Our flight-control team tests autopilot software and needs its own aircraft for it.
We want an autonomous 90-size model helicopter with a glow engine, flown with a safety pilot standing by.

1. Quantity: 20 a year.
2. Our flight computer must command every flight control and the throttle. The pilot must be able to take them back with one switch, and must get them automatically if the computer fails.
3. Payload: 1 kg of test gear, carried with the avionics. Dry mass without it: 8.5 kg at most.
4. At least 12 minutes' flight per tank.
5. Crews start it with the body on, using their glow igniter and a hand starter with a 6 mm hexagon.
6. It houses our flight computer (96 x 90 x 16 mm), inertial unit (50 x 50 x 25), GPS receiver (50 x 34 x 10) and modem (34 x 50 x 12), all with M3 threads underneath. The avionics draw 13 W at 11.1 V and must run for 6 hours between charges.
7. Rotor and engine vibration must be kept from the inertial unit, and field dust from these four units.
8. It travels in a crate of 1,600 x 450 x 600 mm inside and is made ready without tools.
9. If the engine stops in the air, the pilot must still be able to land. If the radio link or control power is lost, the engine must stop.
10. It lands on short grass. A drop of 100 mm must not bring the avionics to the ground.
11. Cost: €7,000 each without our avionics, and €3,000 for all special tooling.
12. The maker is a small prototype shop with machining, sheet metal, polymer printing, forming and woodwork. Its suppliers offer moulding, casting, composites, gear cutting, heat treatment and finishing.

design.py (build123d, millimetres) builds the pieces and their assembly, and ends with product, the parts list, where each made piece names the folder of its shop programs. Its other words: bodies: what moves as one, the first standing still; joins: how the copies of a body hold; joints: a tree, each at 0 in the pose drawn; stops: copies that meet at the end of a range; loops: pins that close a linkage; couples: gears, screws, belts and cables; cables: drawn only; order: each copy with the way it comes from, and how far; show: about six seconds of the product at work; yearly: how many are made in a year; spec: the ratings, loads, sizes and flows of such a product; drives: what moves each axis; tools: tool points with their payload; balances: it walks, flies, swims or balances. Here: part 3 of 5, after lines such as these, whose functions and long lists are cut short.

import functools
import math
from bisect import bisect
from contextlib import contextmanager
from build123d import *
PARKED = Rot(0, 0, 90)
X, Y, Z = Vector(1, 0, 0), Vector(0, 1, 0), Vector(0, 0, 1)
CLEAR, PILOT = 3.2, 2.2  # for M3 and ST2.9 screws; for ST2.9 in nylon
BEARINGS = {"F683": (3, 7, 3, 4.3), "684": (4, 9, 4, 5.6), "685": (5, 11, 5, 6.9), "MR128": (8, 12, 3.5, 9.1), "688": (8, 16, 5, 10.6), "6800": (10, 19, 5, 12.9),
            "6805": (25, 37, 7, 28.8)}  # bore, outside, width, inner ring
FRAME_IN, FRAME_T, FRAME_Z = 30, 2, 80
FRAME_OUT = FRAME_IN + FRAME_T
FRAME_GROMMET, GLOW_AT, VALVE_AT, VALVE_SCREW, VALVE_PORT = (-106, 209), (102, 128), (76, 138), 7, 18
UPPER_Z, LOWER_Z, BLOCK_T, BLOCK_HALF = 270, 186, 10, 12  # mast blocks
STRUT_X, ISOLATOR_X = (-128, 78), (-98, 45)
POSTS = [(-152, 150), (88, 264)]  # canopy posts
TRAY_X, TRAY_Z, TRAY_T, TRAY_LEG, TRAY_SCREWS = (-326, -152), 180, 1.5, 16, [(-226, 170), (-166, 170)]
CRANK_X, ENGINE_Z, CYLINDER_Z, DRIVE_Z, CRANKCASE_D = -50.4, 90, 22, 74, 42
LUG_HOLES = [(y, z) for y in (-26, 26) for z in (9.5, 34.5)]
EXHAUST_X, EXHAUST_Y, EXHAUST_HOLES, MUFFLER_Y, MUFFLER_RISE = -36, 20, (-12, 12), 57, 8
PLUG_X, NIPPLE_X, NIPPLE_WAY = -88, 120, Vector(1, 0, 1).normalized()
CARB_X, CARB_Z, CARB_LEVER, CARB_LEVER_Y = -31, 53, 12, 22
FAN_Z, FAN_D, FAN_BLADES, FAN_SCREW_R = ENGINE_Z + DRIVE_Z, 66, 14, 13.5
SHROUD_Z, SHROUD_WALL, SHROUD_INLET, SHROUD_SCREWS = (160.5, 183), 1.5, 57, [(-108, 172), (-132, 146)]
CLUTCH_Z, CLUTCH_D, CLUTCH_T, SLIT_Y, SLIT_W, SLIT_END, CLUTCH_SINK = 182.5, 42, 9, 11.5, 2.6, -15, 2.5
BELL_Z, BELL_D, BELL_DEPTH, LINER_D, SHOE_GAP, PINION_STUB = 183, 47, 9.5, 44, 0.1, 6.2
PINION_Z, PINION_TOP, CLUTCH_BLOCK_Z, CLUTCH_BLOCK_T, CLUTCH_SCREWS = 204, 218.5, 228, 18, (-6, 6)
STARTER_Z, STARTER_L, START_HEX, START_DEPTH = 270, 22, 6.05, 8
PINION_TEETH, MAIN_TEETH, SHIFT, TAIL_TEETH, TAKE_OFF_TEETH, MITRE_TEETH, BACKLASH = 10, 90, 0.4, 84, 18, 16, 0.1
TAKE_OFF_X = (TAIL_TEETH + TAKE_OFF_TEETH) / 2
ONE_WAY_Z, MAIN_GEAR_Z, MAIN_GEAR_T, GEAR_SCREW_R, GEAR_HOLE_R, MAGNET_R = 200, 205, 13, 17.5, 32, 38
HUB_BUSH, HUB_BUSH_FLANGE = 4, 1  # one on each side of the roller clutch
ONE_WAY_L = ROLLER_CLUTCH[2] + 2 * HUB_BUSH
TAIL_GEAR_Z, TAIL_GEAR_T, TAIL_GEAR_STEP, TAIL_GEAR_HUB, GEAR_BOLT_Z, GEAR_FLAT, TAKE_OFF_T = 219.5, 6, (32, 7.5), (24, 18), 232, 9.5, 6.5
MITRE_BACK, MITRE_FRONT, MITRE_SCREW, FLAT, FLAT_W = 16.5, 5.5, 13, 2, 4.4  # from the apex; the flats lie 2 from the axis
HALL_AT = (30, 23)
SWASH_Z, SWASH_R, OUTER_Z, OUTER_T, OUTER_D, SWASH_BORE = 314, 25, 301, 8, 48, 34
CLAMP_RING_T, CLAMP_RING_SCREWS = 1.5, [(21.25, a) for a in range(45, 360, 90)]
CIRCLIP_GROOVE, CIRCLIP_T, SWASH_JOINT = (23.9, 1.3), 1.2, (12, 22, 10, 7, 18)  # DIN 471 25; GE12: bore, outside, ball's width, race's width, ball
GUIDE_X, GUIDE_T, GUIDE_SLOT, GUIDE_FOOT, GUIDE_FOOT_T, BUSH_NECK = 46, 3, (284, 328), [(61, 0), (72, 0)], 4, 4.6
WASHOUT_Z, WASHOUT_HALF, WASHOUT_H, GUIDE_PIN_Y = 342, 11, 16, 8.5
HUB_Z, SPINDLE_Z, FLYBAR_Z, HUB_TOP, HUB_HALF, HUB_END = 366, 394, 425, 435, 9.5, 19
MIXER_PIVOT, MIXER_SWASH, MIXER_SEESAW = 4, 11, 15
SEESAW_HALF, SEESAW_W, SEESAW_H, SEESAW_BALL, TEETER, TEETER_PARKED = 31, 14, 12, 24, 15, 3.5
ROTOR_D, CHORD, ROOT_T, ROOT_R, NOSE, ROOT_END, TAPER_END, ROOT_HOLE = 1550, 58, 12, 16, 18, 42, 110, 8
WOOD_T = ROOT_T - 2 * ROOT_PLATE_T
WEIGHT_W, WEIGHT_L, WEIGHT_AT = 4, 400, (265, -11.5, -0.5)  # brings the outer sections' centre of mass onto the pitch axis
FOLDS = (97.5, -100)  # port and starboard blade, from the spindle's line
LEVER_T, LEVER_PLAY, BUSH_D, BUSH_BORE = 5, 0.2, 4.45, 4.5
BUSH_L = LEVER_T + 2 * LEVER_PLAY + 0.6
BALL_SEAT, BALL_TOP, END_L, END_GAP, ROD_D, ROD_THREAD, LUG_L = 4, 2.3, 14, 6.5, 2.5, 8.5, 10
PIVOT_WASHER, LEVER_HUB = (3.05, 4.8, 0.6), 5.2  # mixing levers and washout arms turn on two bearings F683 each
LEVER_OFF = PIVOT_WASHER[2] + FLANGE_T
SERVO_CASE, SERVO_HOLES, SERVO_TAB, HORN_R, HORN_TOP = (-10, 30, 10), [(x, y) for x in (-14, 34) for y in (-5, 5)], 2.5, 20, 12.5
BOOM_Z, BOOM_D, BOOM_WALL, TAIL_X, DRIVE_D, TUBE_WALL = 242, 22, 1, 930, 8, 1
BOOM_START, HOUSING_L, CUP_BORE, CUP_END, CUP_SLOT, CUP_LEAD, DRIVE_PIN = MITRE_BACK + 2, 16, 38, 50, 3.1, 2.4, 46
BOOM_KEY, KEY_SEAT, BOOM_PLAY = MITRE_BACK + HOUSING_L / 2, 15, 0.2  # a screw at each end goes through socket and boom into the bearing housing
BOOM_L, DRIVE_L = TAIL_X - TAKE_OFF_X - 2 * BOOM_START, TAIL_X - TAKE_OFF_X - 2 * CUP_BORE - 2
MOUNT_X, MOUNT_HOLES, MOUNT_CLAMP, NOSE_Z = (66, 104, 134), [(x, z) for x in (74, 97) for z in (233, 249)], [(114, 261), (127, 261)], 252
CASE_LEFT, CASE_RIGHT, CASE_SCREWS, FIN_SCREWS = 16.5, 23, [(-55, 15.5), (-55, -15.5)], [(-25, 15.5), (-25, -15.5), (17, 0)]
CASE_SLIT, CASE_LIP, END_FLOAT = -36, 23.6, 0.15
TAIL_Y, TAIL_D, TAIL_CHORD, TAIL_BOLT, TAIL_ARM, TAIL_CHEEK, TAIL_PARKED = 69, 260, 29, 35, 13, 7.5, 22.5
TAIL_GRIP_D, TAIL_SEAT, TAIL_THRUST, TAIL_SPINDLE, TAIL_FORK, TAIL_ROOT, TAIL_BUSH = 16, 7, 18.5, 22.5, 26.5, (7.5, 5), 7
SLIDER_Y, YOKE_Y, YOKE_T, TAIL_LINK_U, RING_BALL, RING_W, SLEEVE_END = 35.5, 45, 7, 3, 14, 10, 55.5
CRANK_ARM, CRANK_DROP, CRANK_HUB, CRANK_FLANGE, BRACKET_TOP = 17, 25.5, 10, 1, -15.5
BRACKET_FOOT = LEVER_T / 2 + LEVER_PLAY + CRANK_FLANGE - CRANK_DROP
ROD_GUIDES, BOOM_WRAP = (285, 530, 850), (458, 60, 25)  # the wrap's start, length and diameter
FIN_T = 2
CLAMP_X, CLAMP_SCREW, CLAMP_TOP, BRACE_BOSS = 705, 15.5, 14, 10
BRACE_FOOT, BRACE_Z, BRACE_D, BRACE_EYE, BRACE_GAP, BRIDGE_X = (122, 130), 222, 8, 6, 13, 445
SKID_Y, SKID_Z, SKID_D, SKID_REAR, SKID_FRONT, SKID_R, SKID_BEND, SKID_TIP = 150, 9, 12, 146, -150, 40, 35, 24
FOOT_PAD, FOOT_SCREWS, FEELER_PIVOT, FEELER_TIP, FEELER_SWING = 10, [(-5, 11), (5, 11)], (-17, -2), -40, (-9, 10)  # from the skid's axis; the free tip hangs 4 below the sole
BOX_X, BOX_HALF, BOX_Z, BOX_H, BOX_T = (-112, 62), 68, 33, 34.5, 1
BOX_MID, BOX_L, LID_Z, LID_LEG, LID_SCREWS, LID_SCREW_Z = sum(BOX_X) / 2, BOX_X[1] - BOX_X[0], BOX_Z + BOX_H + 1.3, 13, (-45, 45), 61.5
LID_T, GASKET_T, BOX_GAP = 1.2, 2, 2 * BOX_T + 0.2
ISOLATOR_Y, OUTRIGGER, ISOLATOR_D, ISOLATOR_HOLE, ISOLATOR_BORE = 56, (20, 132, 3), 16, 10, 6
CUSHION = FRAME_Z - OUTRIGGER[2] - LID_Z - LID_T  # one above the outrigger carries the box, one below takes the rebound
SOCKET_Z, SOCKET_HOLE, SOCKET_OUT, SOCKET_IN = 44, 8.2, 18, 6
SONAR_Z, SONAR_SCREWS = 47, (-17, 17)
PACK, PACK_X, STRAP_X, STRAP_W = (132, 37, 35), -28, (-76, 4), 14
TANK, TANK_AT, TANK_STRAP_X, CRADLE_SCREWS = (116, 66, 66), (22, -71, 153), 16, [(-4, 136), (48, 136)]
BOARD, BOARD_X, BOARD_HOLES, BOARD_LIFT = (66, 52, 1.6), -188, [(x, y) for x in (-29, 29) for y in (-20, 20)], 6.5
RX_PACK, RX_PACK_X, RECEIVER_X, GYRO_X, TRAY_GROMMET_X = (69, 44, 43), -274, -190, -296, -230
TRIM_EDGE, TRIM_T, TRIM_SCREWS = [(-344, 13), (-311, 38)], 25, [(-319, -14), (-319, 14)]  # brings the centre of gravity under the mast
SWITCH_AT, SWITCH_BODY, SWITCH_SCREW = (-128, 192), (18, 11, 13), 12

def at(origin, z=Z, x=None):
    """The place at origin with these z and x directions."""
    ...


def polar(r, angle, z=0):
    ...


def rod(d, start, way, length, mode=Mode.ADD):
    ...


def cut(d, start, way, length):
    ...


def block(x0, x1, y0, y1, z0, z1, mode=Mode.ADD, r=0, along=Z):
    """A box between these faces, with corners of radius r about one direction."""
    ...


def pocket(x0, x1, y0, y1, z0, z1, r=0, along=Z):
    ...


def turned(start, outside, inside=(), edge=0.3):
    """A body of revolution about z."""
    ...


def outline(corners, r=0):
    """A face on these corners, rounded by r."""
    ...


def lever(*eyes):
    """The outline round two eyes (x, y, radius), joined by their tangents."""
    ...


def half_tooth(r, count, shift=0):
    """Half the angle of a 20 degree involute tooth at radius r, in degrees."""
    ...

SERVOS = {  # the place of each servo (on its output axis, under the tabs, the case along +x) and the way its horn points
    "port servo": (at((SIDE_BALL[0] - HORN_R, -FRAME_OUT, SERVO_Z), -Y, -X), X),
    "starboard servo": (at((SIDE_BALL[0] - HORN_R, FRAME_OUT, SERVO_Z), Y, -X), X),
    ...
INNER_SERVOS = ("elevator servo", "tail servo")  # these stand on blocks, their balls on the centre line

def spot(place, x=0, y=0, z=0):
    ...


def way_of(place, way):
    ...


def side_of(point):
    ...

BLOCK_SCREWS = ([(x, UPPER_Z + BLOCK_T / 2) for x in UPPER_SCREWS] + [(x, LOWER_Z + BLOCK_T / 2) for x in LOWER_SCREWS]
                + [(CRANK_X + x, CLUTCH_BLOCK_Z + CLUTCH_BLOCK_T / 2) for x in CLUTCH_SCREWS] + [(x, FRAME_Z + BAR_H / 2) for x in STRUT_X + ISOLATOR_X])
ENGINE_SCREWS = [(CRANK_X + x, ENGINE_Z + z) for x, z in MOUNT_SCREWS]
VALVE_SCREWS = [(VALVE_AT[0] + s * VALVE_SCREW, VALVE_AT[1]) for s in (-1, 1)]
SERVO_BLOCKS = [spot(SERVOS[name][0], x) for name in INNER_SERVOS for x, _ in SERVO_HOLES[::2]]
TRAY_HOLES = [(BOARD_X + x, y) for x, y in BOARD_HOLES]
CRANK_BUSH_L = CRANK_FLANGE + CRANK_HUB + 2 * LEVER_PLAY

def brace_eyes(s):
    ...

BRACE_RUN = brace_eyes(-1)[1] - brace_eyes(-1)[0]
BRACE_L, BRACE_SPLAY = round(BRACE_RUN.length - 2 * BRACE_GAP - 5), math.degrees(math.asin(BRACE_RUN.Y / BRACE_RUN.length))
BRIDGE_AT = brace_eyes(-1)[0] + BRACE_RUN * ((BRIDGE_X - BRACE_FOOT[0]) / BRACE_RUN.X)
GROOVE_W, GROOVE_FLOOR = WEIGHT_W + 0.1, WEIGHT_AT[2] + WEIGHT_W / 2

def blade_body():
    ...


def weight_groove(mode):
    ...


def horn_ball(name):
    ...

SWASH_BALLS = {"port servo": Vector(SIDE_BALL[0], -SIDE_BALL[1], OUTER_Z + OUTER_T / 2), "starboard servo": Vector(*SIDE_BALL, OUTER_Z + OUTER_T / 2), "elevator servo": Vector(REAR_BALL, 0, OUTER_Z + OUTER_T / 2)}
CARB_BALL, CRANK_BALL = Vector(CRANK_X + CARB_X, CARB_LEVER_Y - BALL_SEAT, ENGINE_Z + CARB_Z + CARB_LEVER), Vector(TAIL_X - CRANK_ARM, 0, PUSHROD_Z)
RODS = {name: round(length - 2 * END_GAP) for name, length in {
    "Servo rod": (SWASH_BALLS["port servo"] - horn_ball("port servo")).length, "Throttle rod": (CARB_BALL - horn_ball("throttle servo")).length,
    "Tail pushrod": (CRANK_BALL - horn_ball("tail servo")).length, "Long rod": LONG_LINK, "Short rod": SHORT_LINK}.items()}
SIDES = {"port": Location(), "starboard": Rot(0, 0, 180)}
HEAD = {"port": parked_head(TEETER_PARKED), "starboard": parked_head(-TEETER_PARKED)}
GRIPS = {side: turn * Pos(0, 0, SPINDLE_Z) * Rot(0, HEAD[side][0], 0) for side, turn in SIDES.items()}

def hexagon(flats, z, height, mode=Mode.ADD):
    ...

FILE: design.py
def make_circlip():
    bore = CIRCLIP_GROOVE[0] / 2
    with BuildPart() as p:
        with BuildSketch():
            with Locations((-0.6, 0)):
                Circle(bore + 2.4)
            with Locations((bore + 2, -3), (bore + 2, 3)):
                Circle(2.2)
                Circle(1, mode=Mode.SUBTRACT)
            Circle(bore, mode=Mode.SUBTRACT)
            Rectangle(2 * bore, 1.4, align=(Align.MIN, Align.CENTER), mode=Mode.SUBTRACT)
        extrude(amount=CIRCLIP_T)
    return p.part


def make_blade_filler():
    """Poured over the weight, and sanded flush with the foil."""
    with BuildPart() as p:
        add(blade_body())
        weight_groove(Mode.INTERSECT)
        pocket(WEIGHT_AT[0], WEIGHT_AT[0] + WEIGHT_L, -CHORD, CHORD, GROOVE_FLOOR - WEIGHT_W, WOOD_T)
    return p.part


def make_link_ball():
    with BuildPart() as p:
        Sphere(2.5)
        block(-3, 3, -3, 3, -2, 2, Mode.INTERSECT)
        rod(3, (0, 0, -BALL_SEAT), Z, BALL_SEAT + BALL_TOP)
        rod(4, (0, 0, -BALL_SEAT), Z, 0.8)
        cut(2.05, (0, 0, -5), Z, 10)
    return p.part


def make_link_end():
    with BuildPart() as p:
        extrude(lever((0, 0, 3.9), (5, 0, 2.2)), 1.2, both=True)
        with Locations(at((4.5, 0, 0), X)):
            Cone(1.4, 2.3, 2, align=(Align.CENTER, Align.CENTER, Align.MIN))
        rod(4.6, (6.5, 0, 0), X, END_L - 6.5)
        Sphere(2.53, mode=Mode.SUBTRACT)
        cut(ROD_D, (END_L, 0, 0), -X, END_L - 5.8)
    return p.part


def make_mitre_gear():
    """Its apex at the origin, a tooth and the set screw on +x."""
    cone = MITRE_TEETH / math.sqrt(2)
    with BuildPart() as p:
        heel = lambda h: Vector(MITRE_TEETH / 2 + h / math.sqrt(2), 0, MITRE_TEETH / 2 - h / math.sqrt(2))
        k = 0.7
        root, foot = heel(-1.25), heel(-1.6)
        revolve(Plane.XZ * outline([(2.5, MITRE_FRONT), (k * root.X - 0.7, MITRE_FRONT), (k * root.X, k * root.Z), (root.X, root.Z), (foot.X, foot.Z), (6, 9.6), (6, MITRE_BACK - 0.5),
                                    (3.4, MITRE_BACK - 0.5), (3.4, MITRE_BACK), (2.5, MITRE_BACK)]), Axis.Z)
        flank = [heel(h) + Y * ((cone + h) * math.radians(half_tooth(cone + h, 2 * cone)) - 0.04) for h in (-1.55, -0.6, 0, 0.5, 0.9)]
        corners = flank + [Vector(v.X, -v.Y, v.Z) for v in flank[::-1]]
        tooth = Solid.make_loft([Wire.make_polygon([v * size for v in corners]) for size in (0.99, k + 0.01)], ruled=True)
        add([tooth.rotate(Axis.Z, 360 * n / MITRE_TEETH) for n in range(MITRE_TEETH)])
        cut(3, (0, 0, MITRE_SCREW), X, 7)
    return p.part


def make_engine():
    """The backplate's centre at the origin, the cylinder toward -x."""
    with BuildPart() as p:
        turned(0, [(CRANKCASE_D, 40), (32, 48, 26), (26, DRIVE_Z - 4)])
        block(-6, 0, -29.5, 29.5, 4, 40)
        rod(32, (0, 0, CYLINDER_Z), -X, -PLUG_X)
        for k in range(10):
            rod(42, (-48 - 4 * k, 0, CYLINDER_Z), -X, 1.8)
        rod(8, (PLUG_X, 0, CYLINDER_Z), -X, 5)  # glow plug, 1/4-32
        block(EXHAUST_X - 8, EXHAUST_X + 8, 0, EXHAUST_Y, CYLINDER_Z - 16, CYLINDER_Z + 16, r=3, along=Y)
        rod(14, (0, 0, CARB_Z), -X, 15 - CARB_X)
        block(CARB_X - 10, CARB_X + 10, -12, 12, CARB_Z - 8, CARB_Z + 8, r=3, along=Y)  # carburettor
        rod(6, (CARB_X, 0, CARB_Z), -Y, 28)  # needle valve
        rod(3, (CARB_X, -22, CARB_Z), X, 9)  # fuel nipple
        cut(9, (CARB_X - 15, 0, CARB_Z), X, 15)
        cut(10.1, (CARB_X, -8, CARB_Z), Y, 21)
        cut(10, (EXHAUST_X, EXHAUST_Y, CYLINDER_Z), -Y, 12)
        cut(12.1, (0, 0, 30), Z, DRIVE_Z)
        for y, z in LUG_HOLES:
            cut(4.2, (0, y, z), -X, 6)
        for z in EXHAUST_HOLES:
            cut(3, (EXHAUST_X, EXHAUST_Y, CYLINDER_Z + z), -Y, 9)
    return p.part


def make_crankshaft():
    with BuildPart() as p:
        turned(30, [(12, DRIVE_Z - 3.8), (20, DRIVE_Z), (8, DRIVE_Z + 16)])
    return p.part


def make_throttle_barrel():
    with BuildPart() as p:
        rod(10, (0, -8, 0), Y, 20)
        rod(5, (0, 0, 0), Y, CARB_LEVER_Y + 1)
        extrude(Plane.XZ.offset(-CARB_LEVER_Y) * lever((0, 0, 4), (0, CARB_LEVER, 2.6)), 2.5, dir=Y)
        cut(2, (0, CARB_LEVER_Y, CARB_LEVER), Y, 2.5)
    return p.part


def make_muffler():
    """The middle of its flange at the origin."""
    y, z = MUFFLER_Y - EXHAUST_Y, MUFFLER_RISE
    with BuildPart() as p:
        block(-8, 8, 0, 33, -16, 16, r=3, along=Y)
        rod(15, (0, 25, 0), X, 16)
        rod(42, (12, y, z), X, 130)
        rod(12, (140, y, z), Vector(1, 0.5, -0.3), 26)
        rod(3, (NIPPLE_X, y, z + 19), NIPPLE_WAY, 10)  # pressure nipple
        cut(39, (14, y, z), X, 126)
        cut(10, (0, 0, 0), Y, 30.5)
        cut(9, (0, 25, 0), X, 17)
        cut(9, (137, y - 1.5, z + 0.9), Vector(1, 0.5, -0.3), 32)
        for z in EXHAUST_HOLES:
            cut(CLEAR, (0, 0, z), Y, 33)
    return p.part


def make_glow_cap():
    with BuildPart() as p:
        turned(0, [(11, 9), (7, 14)])
        cut(8, (0, 0, 0), Z, 4)
    return p.part


def make_glow_socket():
    """Outside it has the hexagon and post of a glow plug, for the igniter."""
    with BuildPart() as p:
        turned(-8, [(6, 0), (9, 2), (6, 7), (1.6, 11)])
        hexagon(8, 2, 4)
    return p.part


def make_fuel_valve():
    """Its foot lies on z = 0, with its screws on the x axis."""
    with BuildPart() as p:
        block(-12, 12, -4, VALVE_PORT + 6, 0, 16, r=2)
        rod(3, (-20, VALVE_PORT, 8), X, 40)
        for s in (-1, 1):
            cut(3, (s * VALVE_SCREW, 0, 0), Z, 6)
    return p.part


def make_box_socket():
    """With its plug screwed on; the wall lies under z = 0."""
    with BuildPart() as p:
        turned(-SOCKET_IN, [(8, 0), (11.5, 2), (10, 11), (8, SOCKET_OUT, 5.5)])
    return p.part


def make_servo():
    x0, x1, half = SERVO_CASE
    with BuildPart() as p:
        block(x0, x1, -half, half, -27, 8, r=1.5)
        block(x0 - 7, x1 + 7, -9, 9, 0, SERVO_TAB, r=1.5)
        rod(12, (0, 0, 8), Z, 1.2)
        cut(6.05, (0, 0, 2), Z, 8)
        for x, y in SERVO_HOLES:
            cut(CLEAR, (x, y, 0), Z, SERVO_TAB)
    return p.part


def make_servo_horn():
    with BuildPart() as p:
        rod(6, (0, 0, 2), Z, 9)
        extrude(Plane.XY.offset(HORN_TOP) * lever((0, 0, 4.5), (HORN_R, 0, 2.8)), -2.5)
        rod(4.5, (0, 0, HORN_TOP), Z, 1)
        cut(2, (HORN_R, 0, HORN_TOP), -Z, 2.5)
    return p.part


def make_case(length, wide, high, r=2, holes=(), stacks=False):
    """A closed unit that stands on z = 0, with tapped holes M3 underneath, and on top if more cards stack on it."""
    with BuildPart() as p:
        block(-length / 2, length / 2, -wide / 2, wide / 2, 0, high, r=r, along=None)
        for x, y in holes:
            cut(3, (x, y, 0), Z, 6)
            if stacks:
                cut(3, (x, y, high), -Z, 6)
    return p.part


def make_hall_sensor():
    with BuildPart() as p:
        block(-4, 4, -4, 4, 0, MAIN_GEAR_Z - LOWER_Z - BLOCK_T - 1.5, r=1)
        block(0, 13, -4, 4, 0, 2, r=1)
        cut(CLEAR, (9, 0, 0), Z, 2)
    return p.part


def make_sonar():
    with BuildPart() as p:
        block(0, 18, -22, 22, -9, 9, r=1.5, along=X)
        for s in (-1, 1):
            rod(15, (9.5, s * 11, -9), -Z, 5)
        for y in SONAR_SCREWS:
            cut(3, (0, y, 0), X, 7)
    return p.part


def make_isolator():
    with BuildPart() as p:
        turned(0, [(ISOLATOR_HOLE, OUTRIGGER[2] / 2), (ISOLATOR_D, OUTRIGGER[2] / 2 + CUSHION)], [(ISOLATOR_BORE, OUTRIGGER[2] / 2 + CUSHION)])
    return p.part


def make_grommet(bore, hole, outside, inner, wall, outer):
    with BuildPart() as p:
        turned(0, [(outside, inner), (hole, inner + wall), (outside, inner + wall + outer)], [(bore, inner + wall + outer)])
    return p.part


def make_strap(corners, r):
    """A closed band 1 thick round these corners, which lie in y and z."""
    with BuildPart() as p:
        with BuildSketch(Plane.YZ):
            inner = outline(corners, r)
            offset(inner, 1)
            add(inner, mode=Mode.SUBTRACT)
        extrude(amount=STRAP_W / 2, both=True)
    return p.part


def make_pack_strap():
    y = BOX_HALF + PACK[1]
    return make_strap([(-y, BOX_Z), (y, BOX_Z), (y, BOX_Z + PACK[2]), (BOX_HALF, LID_Z + LID_T + 0.1), (-BOX_HALF, LID_Z + LID_T + 0.1), (-y, BOX_Z + PACK[2])], 3)


def make_tank_strap():
    y, z, back = TANK[1] / 2, TANK[2] / 2, -FRAME_OUT - TANK_AT[1] - 2
    with BuildPart() as p:
        with BuildSketch(Plane.YZ):
            inner = outline([(-y, z), (-y, -z - 3), (back, -z - 3), (back, 10), (y, 10), (y, z)])
            inner = inner.fillet_2d(12, [v for v in inner.vertices() if v.Y > z - 1 or v.X < 1 - y])
            offset(inner, 1)
            add(inner, mode=Mode.SUBTRACT)
        extrude(amount=STRAP_W / 2, both=True)
    return p.part


def make_battery_strap():
    y = RX_PACK[1] / 2
    return make_strap([(-y, -TRAY_T), (y, -TRAY_T), (y, RX_PACK[2]), (-y, RX_PACK[2])], 1)


def make_tank():
    """With its bung, feed and pressure tubes, and the weighted pickup on its hose."""
    x, y, z = (v / 2 for v in TANK)
    with BuildPart() as p:
        block(-x, x, -y, y, -z, z, r=12, along=None)
        block(1.2 - x, x - 1.2, 1.2 - y, y - 1.2, 1.2 - z, z - 1.2, Mode.SUBTRACT, 10.8, None)
        rod(24, (x - 6, 0, 0), X, 11)
        for s in (-1, 1):
            rod(3, (x, 0, s * 5), X, 13)
        way = Vector(-84, 0, -19).normalized()
        rod(5, (x - 4, 0, -5), way, 80)
        rod(9, Vector(x - 4, 0, -5) + way * 76, way, 14)
    return p.part


def make_rod_antenna():
    with BuildPart() as p:
        turned(-104, [(8, -20, 11), (11, 0), (6, 12)])
    return p.part


def make_plug():
    with BuildPart() as p:
        block(-12, 12, -7, 7, 0, 8, r=1.5, along=X)
    return p.part


def make_switch():
    with BuildPart() as p:
        block(-SWITCH_BODY[0] / 2, SWITCH_BODY[0] / 2, -SWITCH_BODY[1] / 2, SWITCH_BODY[1] / 2, -SWITCH_BODY[2], 0)
        block(-SWITCH_SCREW - 2.5, SWITCH_SCREW + 2.5, -4, 4, -3, 0, r=1.5)
        block(0, 4, -2, 2, 0, 6, r=0.5)
        for s in (-1, 1):
            cut(2, (s * SWITCH_SCREW, 0, 0), -Z, 3)
    return p.part


def make_touchdown_switch():
    """On the pad of a strut's foot, whose axis is x. The lever comes out of a slot whose ends stop it."""
    with BuildPart() as p:
        block(-8, 8, -FOOT_PAD - 13, -FOOT_PAD, -6.5, 7, r=1.5, along=Y)
        block(-8, 8, -FOOT_PAD - 3, -FOOT_PAD, 0, 15, r=1.5, along=Y)
        for angle in FEELER_SWING:
            extrude(Pos(0, *FEELER_PIVOT) * Rot(angle, 0, 0) * feeler_side(), 5.1, both=True, mode=Mode.SUBTRACT)
        cut(5.2, (-5.1, *FEELER_PIVOT), X, 10.2)
        cut(2.05, (-8, *FEELER_PIVOT), X, 16)
        for x, z in FOOT_SCREWS:
            cut(CLEAR, (x, -FOOT_PAD, z), -Y, 3)
    return p.part


def feeler_side():
    return Plane.YZ * lever((0, 0, 2.5), (FEELER_TIP - FEELER_PIVOT[0], 1.5 - SKID_Z - FEELER_PIVOT[1], 1.5))


def make_touchdown_lever():
    """Its pivot at the origin, its tip on the ground."""
    with BuildPart() as p:
        extrude(feeler_side(), 5, both=True)
        rod(2, (-8, 0, 0), X, 16)
    return p.part


def make_bearing_sleeve():
    with BuildPart() as p:
        turned(0, [(BOOM_D - 2 * BOOM_WALL + 0.5, 7)], [(15.5, 7)], edge=0.8)
    return p.part


# ---------------------------------------------------------------- where each copy goes, and in what order

# Every screw that goes into metal is set with threadlocker; bolts through pivots and clamps have lock nuts; rods bind in their nylon ends.
PLACES, BODIES, JOINS, JOINTS, LOOPS, ORDER = {}, {"frame": []}, [], [], [], [[]]


def world(v):
    return [round(c, 4) for c in spot(PARKED, *v)]


def copy_of(piece, place, body="frame"):
    PLACES.setdefault(piece, []).append(PARKED * place)
    BODIES.setdefault(body, []).append(name := f"{piece}-{len(PLACES[piece])}")
    return name


def put(copies, way=None, travel=30, **more):
    ORDER[-1].append({"put": list(copies), **({"from": world(way), "travel": travel} if way is not None else {}), **more})


def fit(piece, place, body="frame", way=None, travel=30, join=None, **more):
    put([name := copy_of(piece, place, body)], way, travel, **more)
    if join:
        JOINS.append([name, *join])
    return name


@contextmanager
def group(name, way=None, travel=30, **more):
    ORDER.append([])
    yield
    steps = ORDER.pop()
    ORDER[-1].append({"group": name, "steps": steps})
    put(["@" + name], way, travel, **more)


def screws(piece, points, way, body="frame"):
    """Screws or nuts that come from this way, their seats at these points."""
    names = [copy_of(piece, at(point, way), body) for point in points]
    put(names, way, float(piece.rpartition("x")[2]) + 1 if "x" in piece else 8)
    return names


def bearing(number, place, inner_body, outer_body, way, seat=None, travel=20, how="press"):
    inner, outer = copy_of(f"Bearing {number} inner", place, inner_body), copy_of(f"Bearing {number} outer", place, outer_body)
    put([inner, outer], way, travel)
    if seat:
        JOINS.append([outer, seat, how])
    return inner, outer


def on_shaft(shaft, *rings):
    JOINS.extend([ring, shaft, "press"] for ring in rings)


def joint(name, kind, on, moves, point, axis, **more):
    JOINTS.append({"name": name, "type": kind, "on": on, "moves": moves, "at": world(point), "axis": world(axis), **more})


def loop(a, b, point, axis, kind="ball", **more):
    LOOPS.append({"between": [a, b], "type": kind, "at": world(point), "axis": world(axis), **more})


def ball_end(point, axis, toward, link, body):
    """A ball link's end with its ball, screwed onto the rod that lies toward it."""
    toward = toward.normalized()
    put([copy_of("Link end", at(point, axis - toward * axis.dot(toward), toward), link), copy_of("Link ball", at(point, axis), body)], -toward, 12)


def ball_screw(point, axis, body, piece="Screw M2x10"):
    return screws(piece, [point + axis * BALL_TOP], axis, body)


def link_joints(name, a, b):
    joint(name, "ball", a[2], name, a[0], b[0] - a[0])
    loop(name, b[2], b[0], b[1])


def link(name, piece, a, b, side=None, pin=False):
    """A rod between two balls, each given by its centre, its screw's axis and its body."""
    way = (b[0] - a[0]).normalized()
    with group(name, side or (a[1] + b[1]).normalized(), 12):
        fit(piece, at((a[0] + b[0] - way * RODS[piece]) / 2, way), name)
        ball_end(a[0], a[1], way, name, a[2])
        ball_end(b[0], b[1], -way, name, b[2])
    ball_screw(*a)
    if pin:
        fit("Guide pin", at(b[0] + b[1] * BALL_TOP, b[1]), b[2], b[1], 35)
    else:
        ball_screw(*b)
    link_joints(name, a, b)


def pivot(name, carrier, face, way, screw="Screw M3x10"):
    """The bush and screw on which a lever turns."""
    fit("Pivot bush", at(face, way), carrier, way, 8)
    screws(screw, [face + way * BUSH_L], way, carrier)
    if name:
        joint(name, "hinge", carrier, name, face + way * (LEVER_T / 2 + LEVER_PLAY), way)


@contextmanager
def on_bearings(name, carrier, face, way):
    """A lever on two flanged bearings; the screw clamps their inner rings and two washers to the carrier's face."""
    washer, wide = PIVOT_WASHER[2], BEARINGS["F683"][2]
    outside = face + way * 2 * (washer + wide)
    fit("Pivot washer", at(face, way), carrier, way, 8)
    with group(name, way, 25):
        yield
        bearing("F683", at(face + way * washer, way), carrier, name, -way, BODIES[name][0], 8)
        fit("Pivot washer", at(face + way * (washer + wide), way), carrier, way, 8)
        bearing("F683", at(outside, -way), carrier, name, way, BODIES[name][0], 8)
    screws("Screw M3x12", [outside], way, carrier)
    joint(name, "hinge", carrier, name, (face + outside) / 2, way)


def hinged_link(name, hinge, axis, ball, ball_axis, body, stud):
    way = (ball - hinge).normalized()
    fit("Link lug", at(hinge, axis, way), name)
    fit(stud, at(hinge + way * (LUG_L - 5), -way), name, way, 8)
    ball_end(ball, ball_axis, -way, name, body)
    loop(name, body, ball, ball_axis)


SERVO_DRIVES = {}


def servo_horn(name, case, reach):
    place, horn = SERVOS[name]
    SERVO_DRIVES[name] = [case, fit("Servo horn", at(spot(place), way_of(place, Z), horn), name, way_of(place, Z), 10)]
    joint(name, "hinge", "frame", name, spot(place, z=HORN_TOP), way_of(place, Z), range=list(reach), after=UNFOLDED)


def outer_servo(name, s, reach, seat):
    """Screwed on from outside, into nut plates behind the frame."""
    place = SERVOS[name][0]
    case = fit("Servo", place, way=Y * s, travel=45)
    put([copy_of("Nut plate", at((spot(place, x).X, s * FRAME_IN, spot(place).Z), Y * -s)) for x, _ in SERVO_HOLES[::2]], Y * -s, 8)
    screws("Tapping screw 2.9x13", [spot(place, x, y, seat) for x, y in SERVO_HOLES], Y * s)
    servo_horn(name, case, reach)


def frame_screws(s, piece, holes):
    screws(piece, [(x, s * FRAME_OUT, z) for x, z in holes], Y * s)


SWASH_THROW, TAIL_THROW, THROTTLE_THROW = (-35, 35), (-30, 39), (-23, 23)  # collective -13 to 16 degrees; tail pitch -22 to 28; barrel 80 in all
UNFOLDED = {"port fold": -FOLDS[0], "starboard fold": -FOLDS[1]}
HOLDER_LIFT = 260
HOLDER_OFF = {"blade holder": HOLDER_LIFT}  # the foam is for transport, and comes off before the rotor turns
ENGINE, APEX, TAIL = Vector(CRANK_X, 0, ENGINE_Z), Vector(TAKE_OFF_X, 0, BOOM_Z), Vector(TAIL_X, 0, BOOM_Z)
GLOW_CAP, VALVE = ENGINE + Vector(PLUG_X - 1, 0, CYLINDER_Z), at((VALVE_AT[0], -FRAME_IN, VALVE_AT[1]), Y, -X)
on_crank = lambda z: Pos(CRANK_X, 0, z)

# The starboard frame, and all that goes between the frames
fit("Side frame", at((0, FRAME_OUT, 0), -Y, X))
fit("Frame grommet", at((FRAME_GROMMET[0], FRAME_IN - 1.5, FRAME_GROMMET[1]), Y), way=Y, travel=6)
outer_servo("starboard servo", 1, SWASH_THROW, SERVO_TAB)
outer_servo("throttle servo", 1, THROTTLE_THROW, 0)
for name, reach in zip(INNER_SERVOS, (SWASH_THROW, TAIL_THROW)):
    place = SERVOS[name][0]
    with group(name + " on its blocks", -Y, 80):
        case = fit("Servo", place)
        put([copy_of("Servo block", at(spot(place, x), Y)) for x, _ in SERVO_HOLES[::2]], Y, 30)
        screws("Tapping screw 2.9x13", [spot(place, x, y, SERVO_TAB) for x, y in SERVO_HOLES], -Y)
        servo_horn(name, case, reach)
frame_screws(1, "Tapping screw 2.9x9.5", [side_of(point) for point in SERVO_BLOCKS])
fit("Shroud right", on_crank(0), way=-Y, travel=50)
frame_screws(1, "Tapping screw 2.9x9.5", SHROUD_SCREWS)

with group("engine", -Y, 90):
    put([copy_of("Engine", Pos(ENGINE)), copy_of("Crankshaft", Pos(ENGINE), "crank"), copy_of("Throttle barrel", Pos(ENGINE + Vector(CARB_X, 0, CARB_Z)), "throttle")])
    fit("Glow cap", at(GLOW_CAP, -X), "frame", -X, 8, ("Engine-1", "clamp"))
    fit("Engine mount", Pos(ENGINE), way=X)
    screws("Screw M4x12", [ENGINE + Vector(-6, y, z) for y, z in LUG_HOLES], -X)
    with group("fan", Z, 20):
        fit("Fan hub", on_crank(FAN_Z), "crank")
        fit("Fan", on_crank(FAN_Z + 0.5), "crank", -Z, 20)
        screws("Button screw M3x10", [polar(FAN_SCREW_R, a, FAN_Z + 0.5) + X * CRANK_X for a in range(45, 360, 90)], -Z, "crank")
    fit("Thin nut M8", on_crank(FAN_Z + 10), "crank", Z, 12)
    with group("clutch", Z, 10):
        fit("Clutch", on_crank(CLUTCH_Z), "crank")
        fit("Start shaft", on_crank(CLUTCH_Z - 2) * Rot(0, 0, 180), "crank", Z, 15, ("Clutch-1", "press"))
    screws("Button screw M4x12", [(CRANK_X + s * FAN_SCREW_R, 0, CLUTCH_Z + CLUTCH_T - CLUTCH_SINK) for s in (-1, 1)], Z, "crank")
    with group("clutch block", Z, 100):  # pressed together on the bench, then slid over the start shaft
        fit("Clutch block", on_crank(CLUTCH_BLOCK_Z))
        on_shaft("Start shaft-1", bearing("685", on_crank(CLUTCH_BLOCK_Z + CLUTCH_BLOCK_T - 6), "crank", "frame", -Z, "Clutch block-1")[0])
        with group("pinion", -Z, 20):  # a tube over the teeth presses on the bearing's outer ring
            fit("Pinion", on_crank(PINION_Z), "bell")
            fit("Pinion sleeve", on_crank(PINION_TOP), "bell", Z, 20)
            JOINS.append([bearing("688", on_crank(CLUTCH_BLOCK_Z), "bell", "frame", Z, "Clutch block-1")[0], "Pinion-1", "press"])
        with group("bell", -Z, 10):
            fit("Clutch bell", on_crank(BELL_Z), "bell")
            fit("Clutch liner", on_crank(BELL_Z), "bell", -Z, 15, ("Clutch bell-1", "glue"))
            on_shaft("Start shaft-1", bearing("685", on_crank(BELL_Z + BELL_DEPTH), "crank", "bell", -Z, "Clutch bell-1")[0])
    fit("Start coupling", on_crank(STARTER_Z), "crank", Z, 12)
    screws("Set screw M3x4", [(CRANK_X - FLAT - 4, 0, STARTER_Z + 5)], -X, "crank")
frame_screws(1, "Screw M4x10", ENGINE_SCREWS)
with group("lower block", -Y, 65):
    fit("Lower block", Pos(0, 0, LOWER_Z))
    bearing("6800", Pos(0, 0, LOWER_Z), "rotor", "frame", -Z, "Lower block-1")
    take_off_rings = [bearing("685", Pos(TAKE_OFF_X, 0, LOWER_Z + BLOCK_T - 5), "take-off", "frame", Z, "Lower block-1")[0]]
    fit("Hall sensor", Pos(*HALL_AT, LOWER_Z + BLOCK_T), way=Z, travel=10)
    screws("Screw M3x8", [(HALL_AT[0] + 9, HALL_AT[1], LOWER_Z + BLOCK_T + 2)], Z)
    fit("Gear spacer", Pos(0, 0, LOWER_Z + 5), "rotor", Z, 10)
with group("main gear", path=[world(X * 2.3), world(Y * -110)]):
    fit("One-way hub", Pos(0, 0, ONE_WAY_Z), "rotor")
    fit("Roller clutch", Pos(0, 0, ONE_WAY_Z + HUB_BUSH), "rotor", Z, 22, ("One-way hub-1", "press"))
    for z, way in ((ONE_WAY_Z, Z), (ONE_WAY_Z + ONE_WAY_L, -Z)):
        fit("Hub bush", at((0, 0, z), way), "rotor", -way, 6, ("One-way hub-1", "press"))
    fit("Main gear", Pos(0, 0, MAIN_GEAR_Z), "rotor", Z, 22)
    screws("Screw M3x16", [polar(GEAR_SCREW_R, a, ONE_WAY_Z + HUB_BUSH_FLANGE) for a in range(45, 360, 90)], -Z, "rotor")
    for a in (0, 180):
        fit("Magnet", Pos(polar(MAGNET_R, a, MAIN_GEAR_Z)), "rotor", -Z, 10, ("Main gear-1", "glue"))
    fit("One-way sleeve", Pos(0, 0, ONE_WAY_Z), "rotor", -Z, 42, ("Roller clutch-1", "press"))
    fit("Tail drive gear", Pos(0, 0, TAIL_GEAR_Z), "rotor", Z, 22)
with group("upper block", Z, 20):
    fit("Upper block", Pos(0, 0, UPPER_Z))
    bearing("6800", Pos(0, 0, UPPER_Z + BLOCK_T - 5), "rotor", "frame", Z, "Upper block-1")
for x in STRUT_X + ISOLATOR_X:
    fit("Base bar", Pos(x, 0, FRAME_Z), way=-Z, travel=15)
frame_screws(1, "Screw M3x8", BLOCK_SCREWS)
fit("Mast", Pos(0, 0, LOWER_Z), "rotor", Z, 100)
on_shaft("Mast-1", "Bearing 6800 inner-1", "Bearing 6800 inner-2")
screws("Shanked bolt M4x25", [(0, -GEAR_FLAT, GEAR_BOLT_Z)], -Y, "rotor")
screws("Lock nut M4", [(0, GEAR_FLAT, GEAR_BOLT_Z)], Y, "rotor")
fit("Mast washer", Pos(0, 0, LOWER_Z - 1.5), "rotor", -Z, 5)
screws("Button screw M5x10", [(0, 0, LOWER_Z - 1.5)], -Z, "rotor")
fit("Mast collar", Pos(0, 0, UPPER_Z + BLOCK_T), "rotor", Z, 110)
for s in (-1, 1):
    screws("Set screw M3x4", [(0, s * 9, UPPER_Z + BLOCK_T + 4)], Y * s, "rotor")


def mitre_gear(place, body, side=-1, travel=35):
    fit("Mitre gear", place, body, way_of(place, Z * side), travel)
    screws("Set screw M3x4", [spot(place, FLAT + 4, 0, MITRE_SCREW)], way_of(place, X), body)


with group("take-off", path=[world(Z * 7.5), world(Y * -80)]):
    fit("Take-off shaft", Pos(APEX), "take-off")
    mitre_gear(at(APEX, -Z, X), "take-off")
with group("boom mount", Z, 60):
    fit("Boom mount", Pos(0, 0, BOOM_Z))
    take_off_rings.append(bearing("685", Pos(TAKE_OFF_X, 0, NOSE_Z), "take-off", "frame", -Z, "Boom mount-1", 8, "glue")[0])
    fit("Swash guide", Pos(0, 0, NOSE_Z + 7), way=Z, travel=10)
    screws("Tapping screw 2.9x9.5", [(x, y, NOSE_Z + 7 + GUIDE_FOOT_T) for x, y in GUIDE_FOOT], Z)
on_shaft("Take-off shaft-1", *take_off_rings)
frame_screws(1, "Tapping screw 2.9x13", MOUNT_HOLES)
joint("throttle", "hinge", "frame", "throttle", ENGINE + Vector(CARB_X, 0, CARB_Z), Y)
link("throttle link", "Throttle rod", (horn_ball("throttle servo"), -Y, "throttle servo"), (CARB_BALL, -Y, "throttle"), (X - Z).normalized())
fit("Shroud left", on_crank(0), way=-Y, travel=50)
with group("radio tray", -Y, 65):
    fit("Radio tray", Pos(0, 0, TRAY_Z))
    for s in (-1, 1):
        for x, z in TRAY_SCREWS:
            fit("Clinch nut M3", at((x, s * (FRAME_IN - TRAY_T), z), Y * -s), "frame", Y * -s, 5, ("Radio tray-1", "press"))
    for x, y in TRAY_HOLES:
        fit("Standoff M3", Pos(x, y, TRAY_Z - TRAY_T), "frame", -Z, 25, ("Radio tray-1", "press"))
    fit("Tray grommet", Pos(TRAY_GROMMET_X, 0, TRAY_Z - TRAY_T - 1.5), way=Z, travel=6)
    fit("Servo board", Pos(BOARD_X, 0, TRAY_Z + BOARD_LIFT), way=Z, travel=10)
    screws("Button screw M3x6", [(x, y, TRAY_Z + BOARD_LIFT + BOARD[2]) for x, y in TRAY_HOLES], Z)
    fit("Receiver", at((RECEIVER_X, 0, TRAY_Z - TRAY_T), -Z), "frame", -Z, 20, ("Radio tray-1", "glue"))
    fit("Yaw gyro", at((GYRO_X, 0, TRAY_Z - TRAY_T), -Z), "frame", -Z, 20, ("Radio tray-1", "glue"))
    fit("Trim weight", Pos(0, 0, TRAY_Z), way=Z, travel=10)
    screws("Screw M4x10", [(x, y, TRAY_Z - TRAY_T) for x, y in TRIM_SCREWS], -Z)
    fit("Servo battery", Pos(RX_PACK_X, 0, TRAY_Z), way=Z, travel=10)
    fit("Battery strap", Pos(RX_PACK_X, 0, TRAY_Z), join=("Servo battery-1", "tie"), in_place="tied")
    JOINS.append(["Battery strap-1", "Radio tray-1", "glue"])
frame_screws(1, "Screw M3x6", TRAY_SCREWS)
for (x, z), piece in zip(POSTS, ("Front post", "Rear post")):
    fit("Frame spacer", at((x, 0, z), Y), way=-Y, travel=65)
    fit(piece, at((x, FRAME_OUT, z), Y), way=Y, travel=12)

# The port frame closes them in
with group("port side", -Y, 60):
    fit("Side frame", at((0, -FRAME_IN, 0), -Y, X))
    outer_servo("port servo", -1, SWASH_THROW, SERVO_TAB)
    fit("Switch", at((SWITCH_AT[0], -FRAME_IN, SWITCH_AT[1]), -Y), way=Y, travel=10)
    screws("Screw M2x5", [(SWITCH_AT[0] + s * SWITCH_SCREW, -FRAME_OUT, SWITCH_AT[1]) for s in (-1, 1)], -Y)
    fit("Glow socket", at((GLOW_AT[0], -FRAME_OUT, GLOW_AT[1]), -Y), way=-Y, travel=10)
    screws("Thin nut M6", [(GLOW_AT[0], -FRAME_IN, GLOW_AT[1])], Y)
    fit("Fuel valve", VALVE, way=Y, travel=10)
    frame_screws(-1, "Button screw M3x6", VALVE_SCREWS)
    with group("cradle", -Y, 10):
        fit("Tank cradle", Pos(TANK_AT))
        for x, z in CRADLE_SCREWS:
            fit("Insert M3", at((x, -FRAME_OUT, z), Y), "frame", Y, 8, ("Tank cradle-1", "press"))
    screws("Button screw M3x6", [(x, -FRAME_IN, z) for x, z in CRADLE_SCREWS], Y)
for piece, holes in (("Screw M3x8", BLOCK_SCREWS), ("Screw M4x10", ENGINE_SCREWS), ("Screw M3x6", TRAY_SCREWS), ("Tapping screw 2.9x9.5", SHROUD_SCREWS), ("Tapping screw 2.9x13", MOUNT_HOLES)):
    frame_screws(-1, piece, holes)
for (x, z), piece in zip(POSTS, ("Front post", "Rear post")):
    fit(piece, at((x, -FRAME_OUT, z), -Y), way=-Y, travel=12)
fit("Muffler", Pos(ENGINE + Vector(EXHAUST_X, EXHAUST_Y, CYLINDER_Z)), way=Y, travel=20)
screws("Screw M3x40", [ENGINE + Vector(EXHAUST_X, EXHAUST_Y + 33, CYLINDER_Z + z) for z in EXHAUST_HOLES], Y)

joint("main rotor", "hinge", "frame", "rotor", (0, 0, UPPER_Z), -Z, after={**UNFOLDED, **HOLDER_OFF})
joint("bell", "hinge", "frame", "bell", (CRANK_X, 0, CLUTCH_BLOCK_Z), Z)
joint("crank", "hinge", "frame", "crank", ENGINE + Z * 50, Z)
joint("take-off", "hinge", "frame", "take-off", APEX, Z)
joint("tail drive", "hinge", "frame", "tail drive", APEX + X * 25, X)
joint("tail rotor", "hinge", "frame", "tail rotor", TAIL, Y)

# Boom and tail
DRIVE_X = Y.rotate(Axis.X, 180 / MITRE_TEETH)
TAIL_ROTOR = Pos(TAIL) * Rot(0, 90 - TAIL_PARKED, 0)
TAIL_SIDES = {"upper": TAIL_ROTOR, "lower": TAIL_ROTOR * Rot(0, 180, 0)}
on_tail_shaft = lambda y, x=way_of(TAIL_ROTOR, X): at(TAIL + Y * y, Y, x)


def coupler(name, place, key):
    way = way_of(place, Z)
    with group(name, -way, 40):
        housing = fit("Bearing housing", at(spot(place, z=MITRE_BACK), way, key))
        rings = [bearing("685", place * Pos(0, 0, MITRE_BACK + z), "tail drive", "frame", way * s, housing, 8)[0] for z, s in ((0, -1), (HOUSING_L - 5, 1))]
        shaft = fit("Coupler shaft", place, "tail drive", way, 30)
        JOINS.extend([ring, shaft, "glue"] for ring in rings)
        mitre_gear(place, "tail drive")


with group("boom", X, 110):
    fit("Boom", at(APEX + X * BOOM_START, X))
    fit("Boom wrap", at((BOOM_WRAP[0], 0, BOOM_Z), X), "frame", -X, BOOM_WRAP[0], ("Boom-1", "glue"))
    for x, way in zip(ROD_GUIDES, (-1, 1, 1)):
        fit("Rod guide", at((x, 0, BOOM_Z), X, Y), "frame", X * way, (x if way < 0 else TAIL_X - x), ("Boom-1", "glue"))
    coupler("front coupler", at(APEX, X, DRIVE_X), -Z)
    with group("drive tube", X, DRIVE_L + 30):
        drive = at(APEX + X * (CUP_BORE + 1), X, DRIVE_X)
        fit("Drive tube", drive, "tail drive")
        for k, s in ((1, -1), (2, 1)):
            inner, outer = bearing("688", drive * Pos(0, 0, round(DRIVE_L * k / 3)), "tail drive", "frame", X * s, travel=DRIVE_L / 3 + 10)
            JOINS += [[inner, "Drive tube-1", "glue"], [fit("Bearing sleeve", drive * Pos(0, 0, round(DRIVE_L * k / 3) - 1), "frame", X * s, DRIVE_L / 3 + 10, (outer, "press")), "Boom-1", "press"]]
        for point in (APEX + X * DRIVE_PIN, TAIL - X * DRIVE_PIN):
            fit("Drive pin", at(point - DRIVE_X * 6, DRIVE_X), "tail drive", DRIVE_X, 14, ("Drive tube-1", "press"))
    coupler("rear coupler", at(TAIL, -X, DRIVE_X), Y)
    with group("tail shaft", Y, 30):
        fit("Tail shaft", on_tail_shaft(0), "tail rotor")
        mitre_gear(on_tail_shaft(0), "tail rotor", 1, 70)
        fit("Tail spacer", on_tail_shaft(6.5 - CASE_LEFT + END_FLOAT), "tail rotor", -Y, 25)
    with group("right case", Y, 75):
        fit("Tail case right", Pos(TAIL))
        tail_rings = [bearing("685", on_tail_shaft(CASE_RIGHT - 6.5), "tail rotor", "frame", -Y, "Tail case right-1", 25, "glue")[0]]
    with group("left case", -Y, 20):
        fit("Tail case left", Pos(TAIL))
        tail_rings.append(bearing("685", on_tail_shaft(1.5 - CASE_LEFT), "tail rotor", "frame", Y, "Tail case left-1", how="glue")[0])
    on_shaft("Tail shaft-1", *tail_rings)
    JOINS += [["Tail case left-1", "Boom-1", "clamp"], ["Tail case right-1", "Boom-1", "clamp"]]
    screws("Screw M3x10", [TAIL + Vector(-BOOM_KEY, KEY_SEAT, 0)], Y)
    screws("Tapping screw 2.9x16", [TAIL + Vector(x, -9, z) for x, z in CASE_SCREWS], -Y)
    fit("Vertical fin", at(TAIL - Y * CASE_LEFT, -Y, X), way=-Y, travel=10)
    screws("Tapping screw 2.9x25", [TAIL + Vector(x, -CASE_LEFT - FIN_T, z) for x, z in FIN_SCREWS], -Y)

    joint("tail slider", "turn-slide", "tail rotor", "tail slider", TAIL + Y * SLIDER_Y, Y)
    joint("pitch ring", "hinge", "tail slider", "pitch ring", TAIL + Y * SLIDER_Y, Y)
    with group("tail slider", Y, 50):
        fit("Pitch sleeve", on_tail_shaft(SLIDER_Y), "tail slider")
        with group("pitch ring", Y, 28):
            fit("Pitch ring", on_tail_shaft(SLIDER_Y, -X), "pitch ring")
            for s in (-1, 1):
                on_shaft("Pitch sleeve-1", bearing("MR128", at(TAIL + Y * (SLIDER_Y + s * RING_W / 2), Y * -s), "tail slider", "pitch ring", Y * s, "Pitch ring-1", 8)[0])
            fit("Slider ball", at(TAIL + Vector(0, SLIDER_Y, -RING_BALL), -Z), "pitch ring", -Z, 5)
            ball_screw(TAIL + Vector(0, SLIDER_Y, -RING_BALL), -Z, "pitch ring")
        fit("Pitch yoke", on_tail_shaft(YOKE_Y, way_of(TAIL_ROTOR, Z)), "tail slider", Y, 18, ("Pitch sleeve-1", "press"))
        for side, place in TAIL_SIDES.items():
            out = way_of(place, Z)
            with group(side + " tail link", out, 10):
                hinged_link(side + " tail link", spot(place, TAIL_ARM, YOKE_Y, TAIL_LINK_U), out, spot(place, TAIL_ARM, TAIL_Y, TAIL_LINK_U), -out, side + " tail grip", "Stud M2.5x12")
            pivot(side + " tail link", "tail slider", spot(place, TAIL_ARM, YOKE_Y, TAIL_LINK_U - LEVER_T / 2 - LEVER_PLAY), out)
    on_pivot = lambda z: TAIL + Vector(-CRANK_ARM, SLIDER_Y, z)
    with group("bellcrank", -Z, 15):
        fit("Bellcrank", Pos(on_pivot(-CRANK_DROP)), "bellcrank")
        fit("Crank bush", at(on_pivot(BRACKET_FOOT), -Z), way=Z, travel=15)
    screws("Button screw M3x25", [on_pivot(BRACKET_TOP)], Z)
    fit("Washer M3", at(on_pivot(BRACKET_FOOT - CRANK_BUSH_L), -Z), way=-Z, travel=10)
    screws("Lock nut M3", [on_pivot(BRACKET_FOOT - CRANK_BUSH_L - 0.5)], -Z)
    joint("bellcrank", "hinge", "frame", "bellcrank", on_pivot(-CRANK_DROP), -Z)
    loop("bellcrank", "pitch ring", TAIL + Vector(0, SLIDER_Y, -RING_BALL), X, "slot", along=world(Z))
    with group("tail rotor", Y, 25):
        fit("Tail hub", TAIL_ROTOR * Pos(0, TAIL_Y, 0), "tail rotor")
        for side, place in TAIL_SIDES.items():
            place, out, body = place * Pos(0, TAIL_Y, 0), way_of(place, Z), side + " tail grip"
            joint(body, "hinge", "tail rotor", body, spot(place, z=12), out)
            with group(body, out, 20):
                grip = fit("Tail grip", place, body)
                for z in (TAIL_SEAT + 5, TAIL_SEAT):
                    on_shaft("Tail hub-1", bearing("685", place * Pos(0, 0, z), "tail rotor", body, -out, grip, 12)[0])
            put([copy_of("Tail thrust race", place * Pos(0, 0, TAIL_THRUST), body), copy_of("Tail thrust washer", place * Pos(0, 0, TAIL_THRUST), "tail rotor")], out, 28)
            fit("Washer M3", place * Pos(0, 0, TAIL_SPINDLE), "tail rotor", out, 24)
            screws("Screw M3x6", [spot(place, z=TAIL_SPINDLE + 0.5)], out, "tail rotor")
    screws("Set screw M3x4", [spot(TAIL_ROTOR, FLAT + 4, TAIL_Y)], way_of(TAIL_ROTOR, X), "tail rotor")
    for side, place in TAIL_SIDES.items():
        out, body = way_of(place, Z), side + " tail grip"
        ball_screw(spot(place, TAIL_ARM, TAIL_Y, TAIL_LINK_U), -out, body)
        with group(side + " tail blade", out, 20):
            root = at(spot(place, 0, TAIL_Y, TAIL_BOLT), -Y, out)
            blade = fit("Tail blade", root, body)
            fit("Tail root bush", root * Pos(0, 0, 0.1 - TAIL_ROOT[1] / 2), body, Y, 8, (blade, "glue"))
        screws("Shanked bolt M3x20", [spot(place, 0, TAIL_Y - TAIL_CHEEK, TAIL_BOLT)], -Y, body)
        screws("Lock nut M3", [spot(place, 0, TAIL_Y + TAIL_CHEEK, TAIL_BOLT)], Y, body)

    fit("Fin clamp bottom", Pos(CLAMP_X, 0, BOOM_Z), way=-Z, travel=20)
    ends = (horn_ball("tail servo"), -Y, "tail servo"), (CRANK_BALL, -Z, "bellcrank")
    fit("Tail pushrod", at((ends[0][0] + ends[1][0] - X * RODS["Tail pushrod"]) / 2, X), "tail pushrod", -X, 750)
    for (point, axis, body), way in zip(ends, (X, -X)):
        ball_end(point, axis, way, "tail pushrod", body)
    ball_screw(*ends[1], "Screw M2x12")
    link_joints("tail pushrod", *ends)
    fit("Fin clamp top", Pos(CLAMP_X, 0, BOOM_Z), way=Z, travel=20)
    fit("Stabiliser", Pos(CLAMP_X, 0, BOOM_Z + CLAMP_TOP), way=Z, travel=10)
    screws("Tapping screw 2.9x25", [(CLAMP_X, s * CLAMP_SCREW, BOOM_Z + CLAMP_TOP + FIN_T) for s in (-1, 1)], Z)
    JOINS += [["Fin clamp bottom-1", "Boom-1", "clamp"], ["Fin clamp top-1", "Boom-1", "clamp"]]
fit("Screw M3x10", at(APEX + Vector(BOOM_KEY, 0, -KEY_SEAT - 0.5), -Z), path=[world(Z * -16), world(Y * -50)])
screws("Screw M3x20", [(x, -7, z) for x, z in MOUNT_CLAMP], -Y)
screws("Lock nut M3", [(x, 7, z) for x, z in MOUNT_CLAMP], Y)
JOINS.append(["Boom mount-1", "Boom-1", "clamp"])
ball_screw(*ends[0])

with group("braces", -Z, 60):
    fit("Antenna bridge", Pos(BRIDGE_AT.X, 0, BRIDGE_AT.Z))
    for s in (-1, 1):
        front, rear = brace_eyes(s)
        way, flat = (rear - front).normalized(), Vector(BRACE_RUN.X, 0, BRACE_RUN.Z)
        brace = fit("Brace", at((front + rear - way * BRACE_L) / 2, way), "frame", -way, 280, ("Antenna bridge-1", "glue"))
        for point, t in ((front, 1), (rear, -1)):
            fit("Brace end", at(point, Y * (-s * t), flat * t), "frame", way * -t, 20, (brace, "glue"))
    fit("Rod antenna", Pos(BRIDGE_AT.X, 0, BRIDGE_AT.Z - 2), way=-Z, travel=15)
    screws("Thin nut M6", [(BRIDGE_AT.X, 0, BRIDGE_AT.Z + 2)], Z)
for s in (-1, 1):
    screws("Screw M3x14", [brace_eyes(s)[0] + Y * (s * BRACE_EYE / 2)], Y * s)
    screws("Lock nut M3", [(BRACE_FOOT[0], s * FRAME_IN, BRACE_FOOT[1])], Y * -s)
screws("Screw M3x40", [brace_eyes(-1)[1] - Y * (BRACE_EYE / 2)], -Y)
screws("Lock nut M3", [brace_eyes(1)[1] + Y * (BRACE_EYE / 2)], Y)

# Swashplate, washout and head
SWASH = Vector(0, 0, SWASH_Z)
joint("swash lift", "slide", "rotor", "swash ball", SWASH, Z)
joint("swash tilt", "ball", "swash ball", "swash inner", SWASH, Z)
joint("swash outer", "hinge", "swash inner", "swash outer", (0, 0, OUTER_Z + OUTER_T / 2), Z)
with group("swashplate", Z, 95):
    fit("Swash outer", Pos(0, 0, OUTER_Z), "swash outer")
    ring = bearing("6805", Pos(0, 0, OUTER_Z), "swash inner", "swash outer", -Z, "Swash outer-1", 10, "glue")[0]
    fit("Clamp ring", Pos(0, 0, OUTER_Z - CLAMP_RING_T), "swash outer", -Z, 5)
    screws("Button screw M2.5x6", [polar(r, a, OUTER_Z - CLAMP_RING_T) for r, a in CLAMP_RING_SCREWS], -Z, "swash outer")
    fit("Swash inner", Pos(SWASH), "swash inner", Z, 14, (ring, "press"))
    fit("Circlip", Pos(0, 0, OUTER_Z - CIRCLIP_T - 0.05), "swash inner", -Z, 6, ("Swash inner-1", "snap"))
    put([copy_of("Swash ball", Pos(SWASH), "swash ball"), copy_of("Swash race", Pos(SWASH), "swash inner")], Z, 12)
    JOINS.append(["Swash race-1", "Swash inner-1", "glue"])
    fit("Swash sleeve", Pos(SWASH), "swash ball", Z, 15, ("Swash ball-1", "glue"))
GUIDED = Vector(GUIDE_X + GUIDE_T / 2, 0, OUTER_Z + OUTER_T / 2)
fit("Guide bush", at(GUIDED, X), "guide bush", path=[world(Z * (GUIDE_SLOT[1] - GUIDED.Z)), world(X * 10)])
for name, axis in (("port servo", -Y), ("starboard servo", Y), ("elevator servo", X)):
    out = way_of(SERVOS[name][0], Z)
    link(name.replace("servo", "link"), "Servo rod", (horn_ball(name), out, name), (SWASH_BALLS[name], axis, "swash outer"), out, name == "elevator servo")
joint("guide bush", "slide", "swash outer", "guide bush", GUIDED, X)
loop("frame", "guide bush", GUIDED, X, "slot", along=world(Z))

joint("washout", "slide", "rotor", "washout", (0, 0, WASHOUT_Z), Z)
with group("washout", Z, 80):
    fit("Washout base", Pos(0, 0, WASHOUT_Z), "washout")
    for side, turn in SIDES.items():
        out, arm, name = way_of(turn, -X), side + " washout arm", side + " washout link"
        with on_bearings(arm, "washout", spot(turn, -WASHOUT_HALF, 0, WASHOUT_Z), out):
            hinged_link(name, spot(turn, 0, -SWASH_R, WASHOUT_Z), -out, spot(turn, 0, -SWASH_R, SWASH_Z), way_of(turn, -Y), "swash inner", "Stud M2.5x16")
            fit("Washout arm", turn * at((-WASHOUT_HALF - LEVER_OFF, 0, WASHOUT_Z), -X, Y), arm, out, 10)
            pivot(None, arm, spot(turn, -LEVER_T / 2 - LEVER_PLAY, -SWASH_R, WASHOUT_Z), -out, "Screw M3x12")
        joint(name, "hinge", arm, name, spot(turn, 0, -SWASH_R, WASHOUT_Z), out)
for turn in SIDES.values():
    ball_screw(spot(turn, 0, -SWASH_R, SWASH_Z), way_of(turn, -Y), "swash inner")

SEESAW = Pos(0, 0, FLYBAR_Z) * Rot(0, TEETER_PARKED, 0)
MIXERS = {side: GRIPS[side] * Pos(0, MIXER_PIVOT, 0) * Rot(HEAD[side][1], 0, 0) for side in SIDES}
joint("teeter", "hinge", "rotor", "seesaw", spot(SEESAW), Y, range=[-TEETER - TEETER_PARKED, TEETER - TEETER_PARKED], after=UNFOLDED)
joint("flybar", "hinge", "seesaw", "flybar", spot(SEESAW), way_of(SEESAW, X))
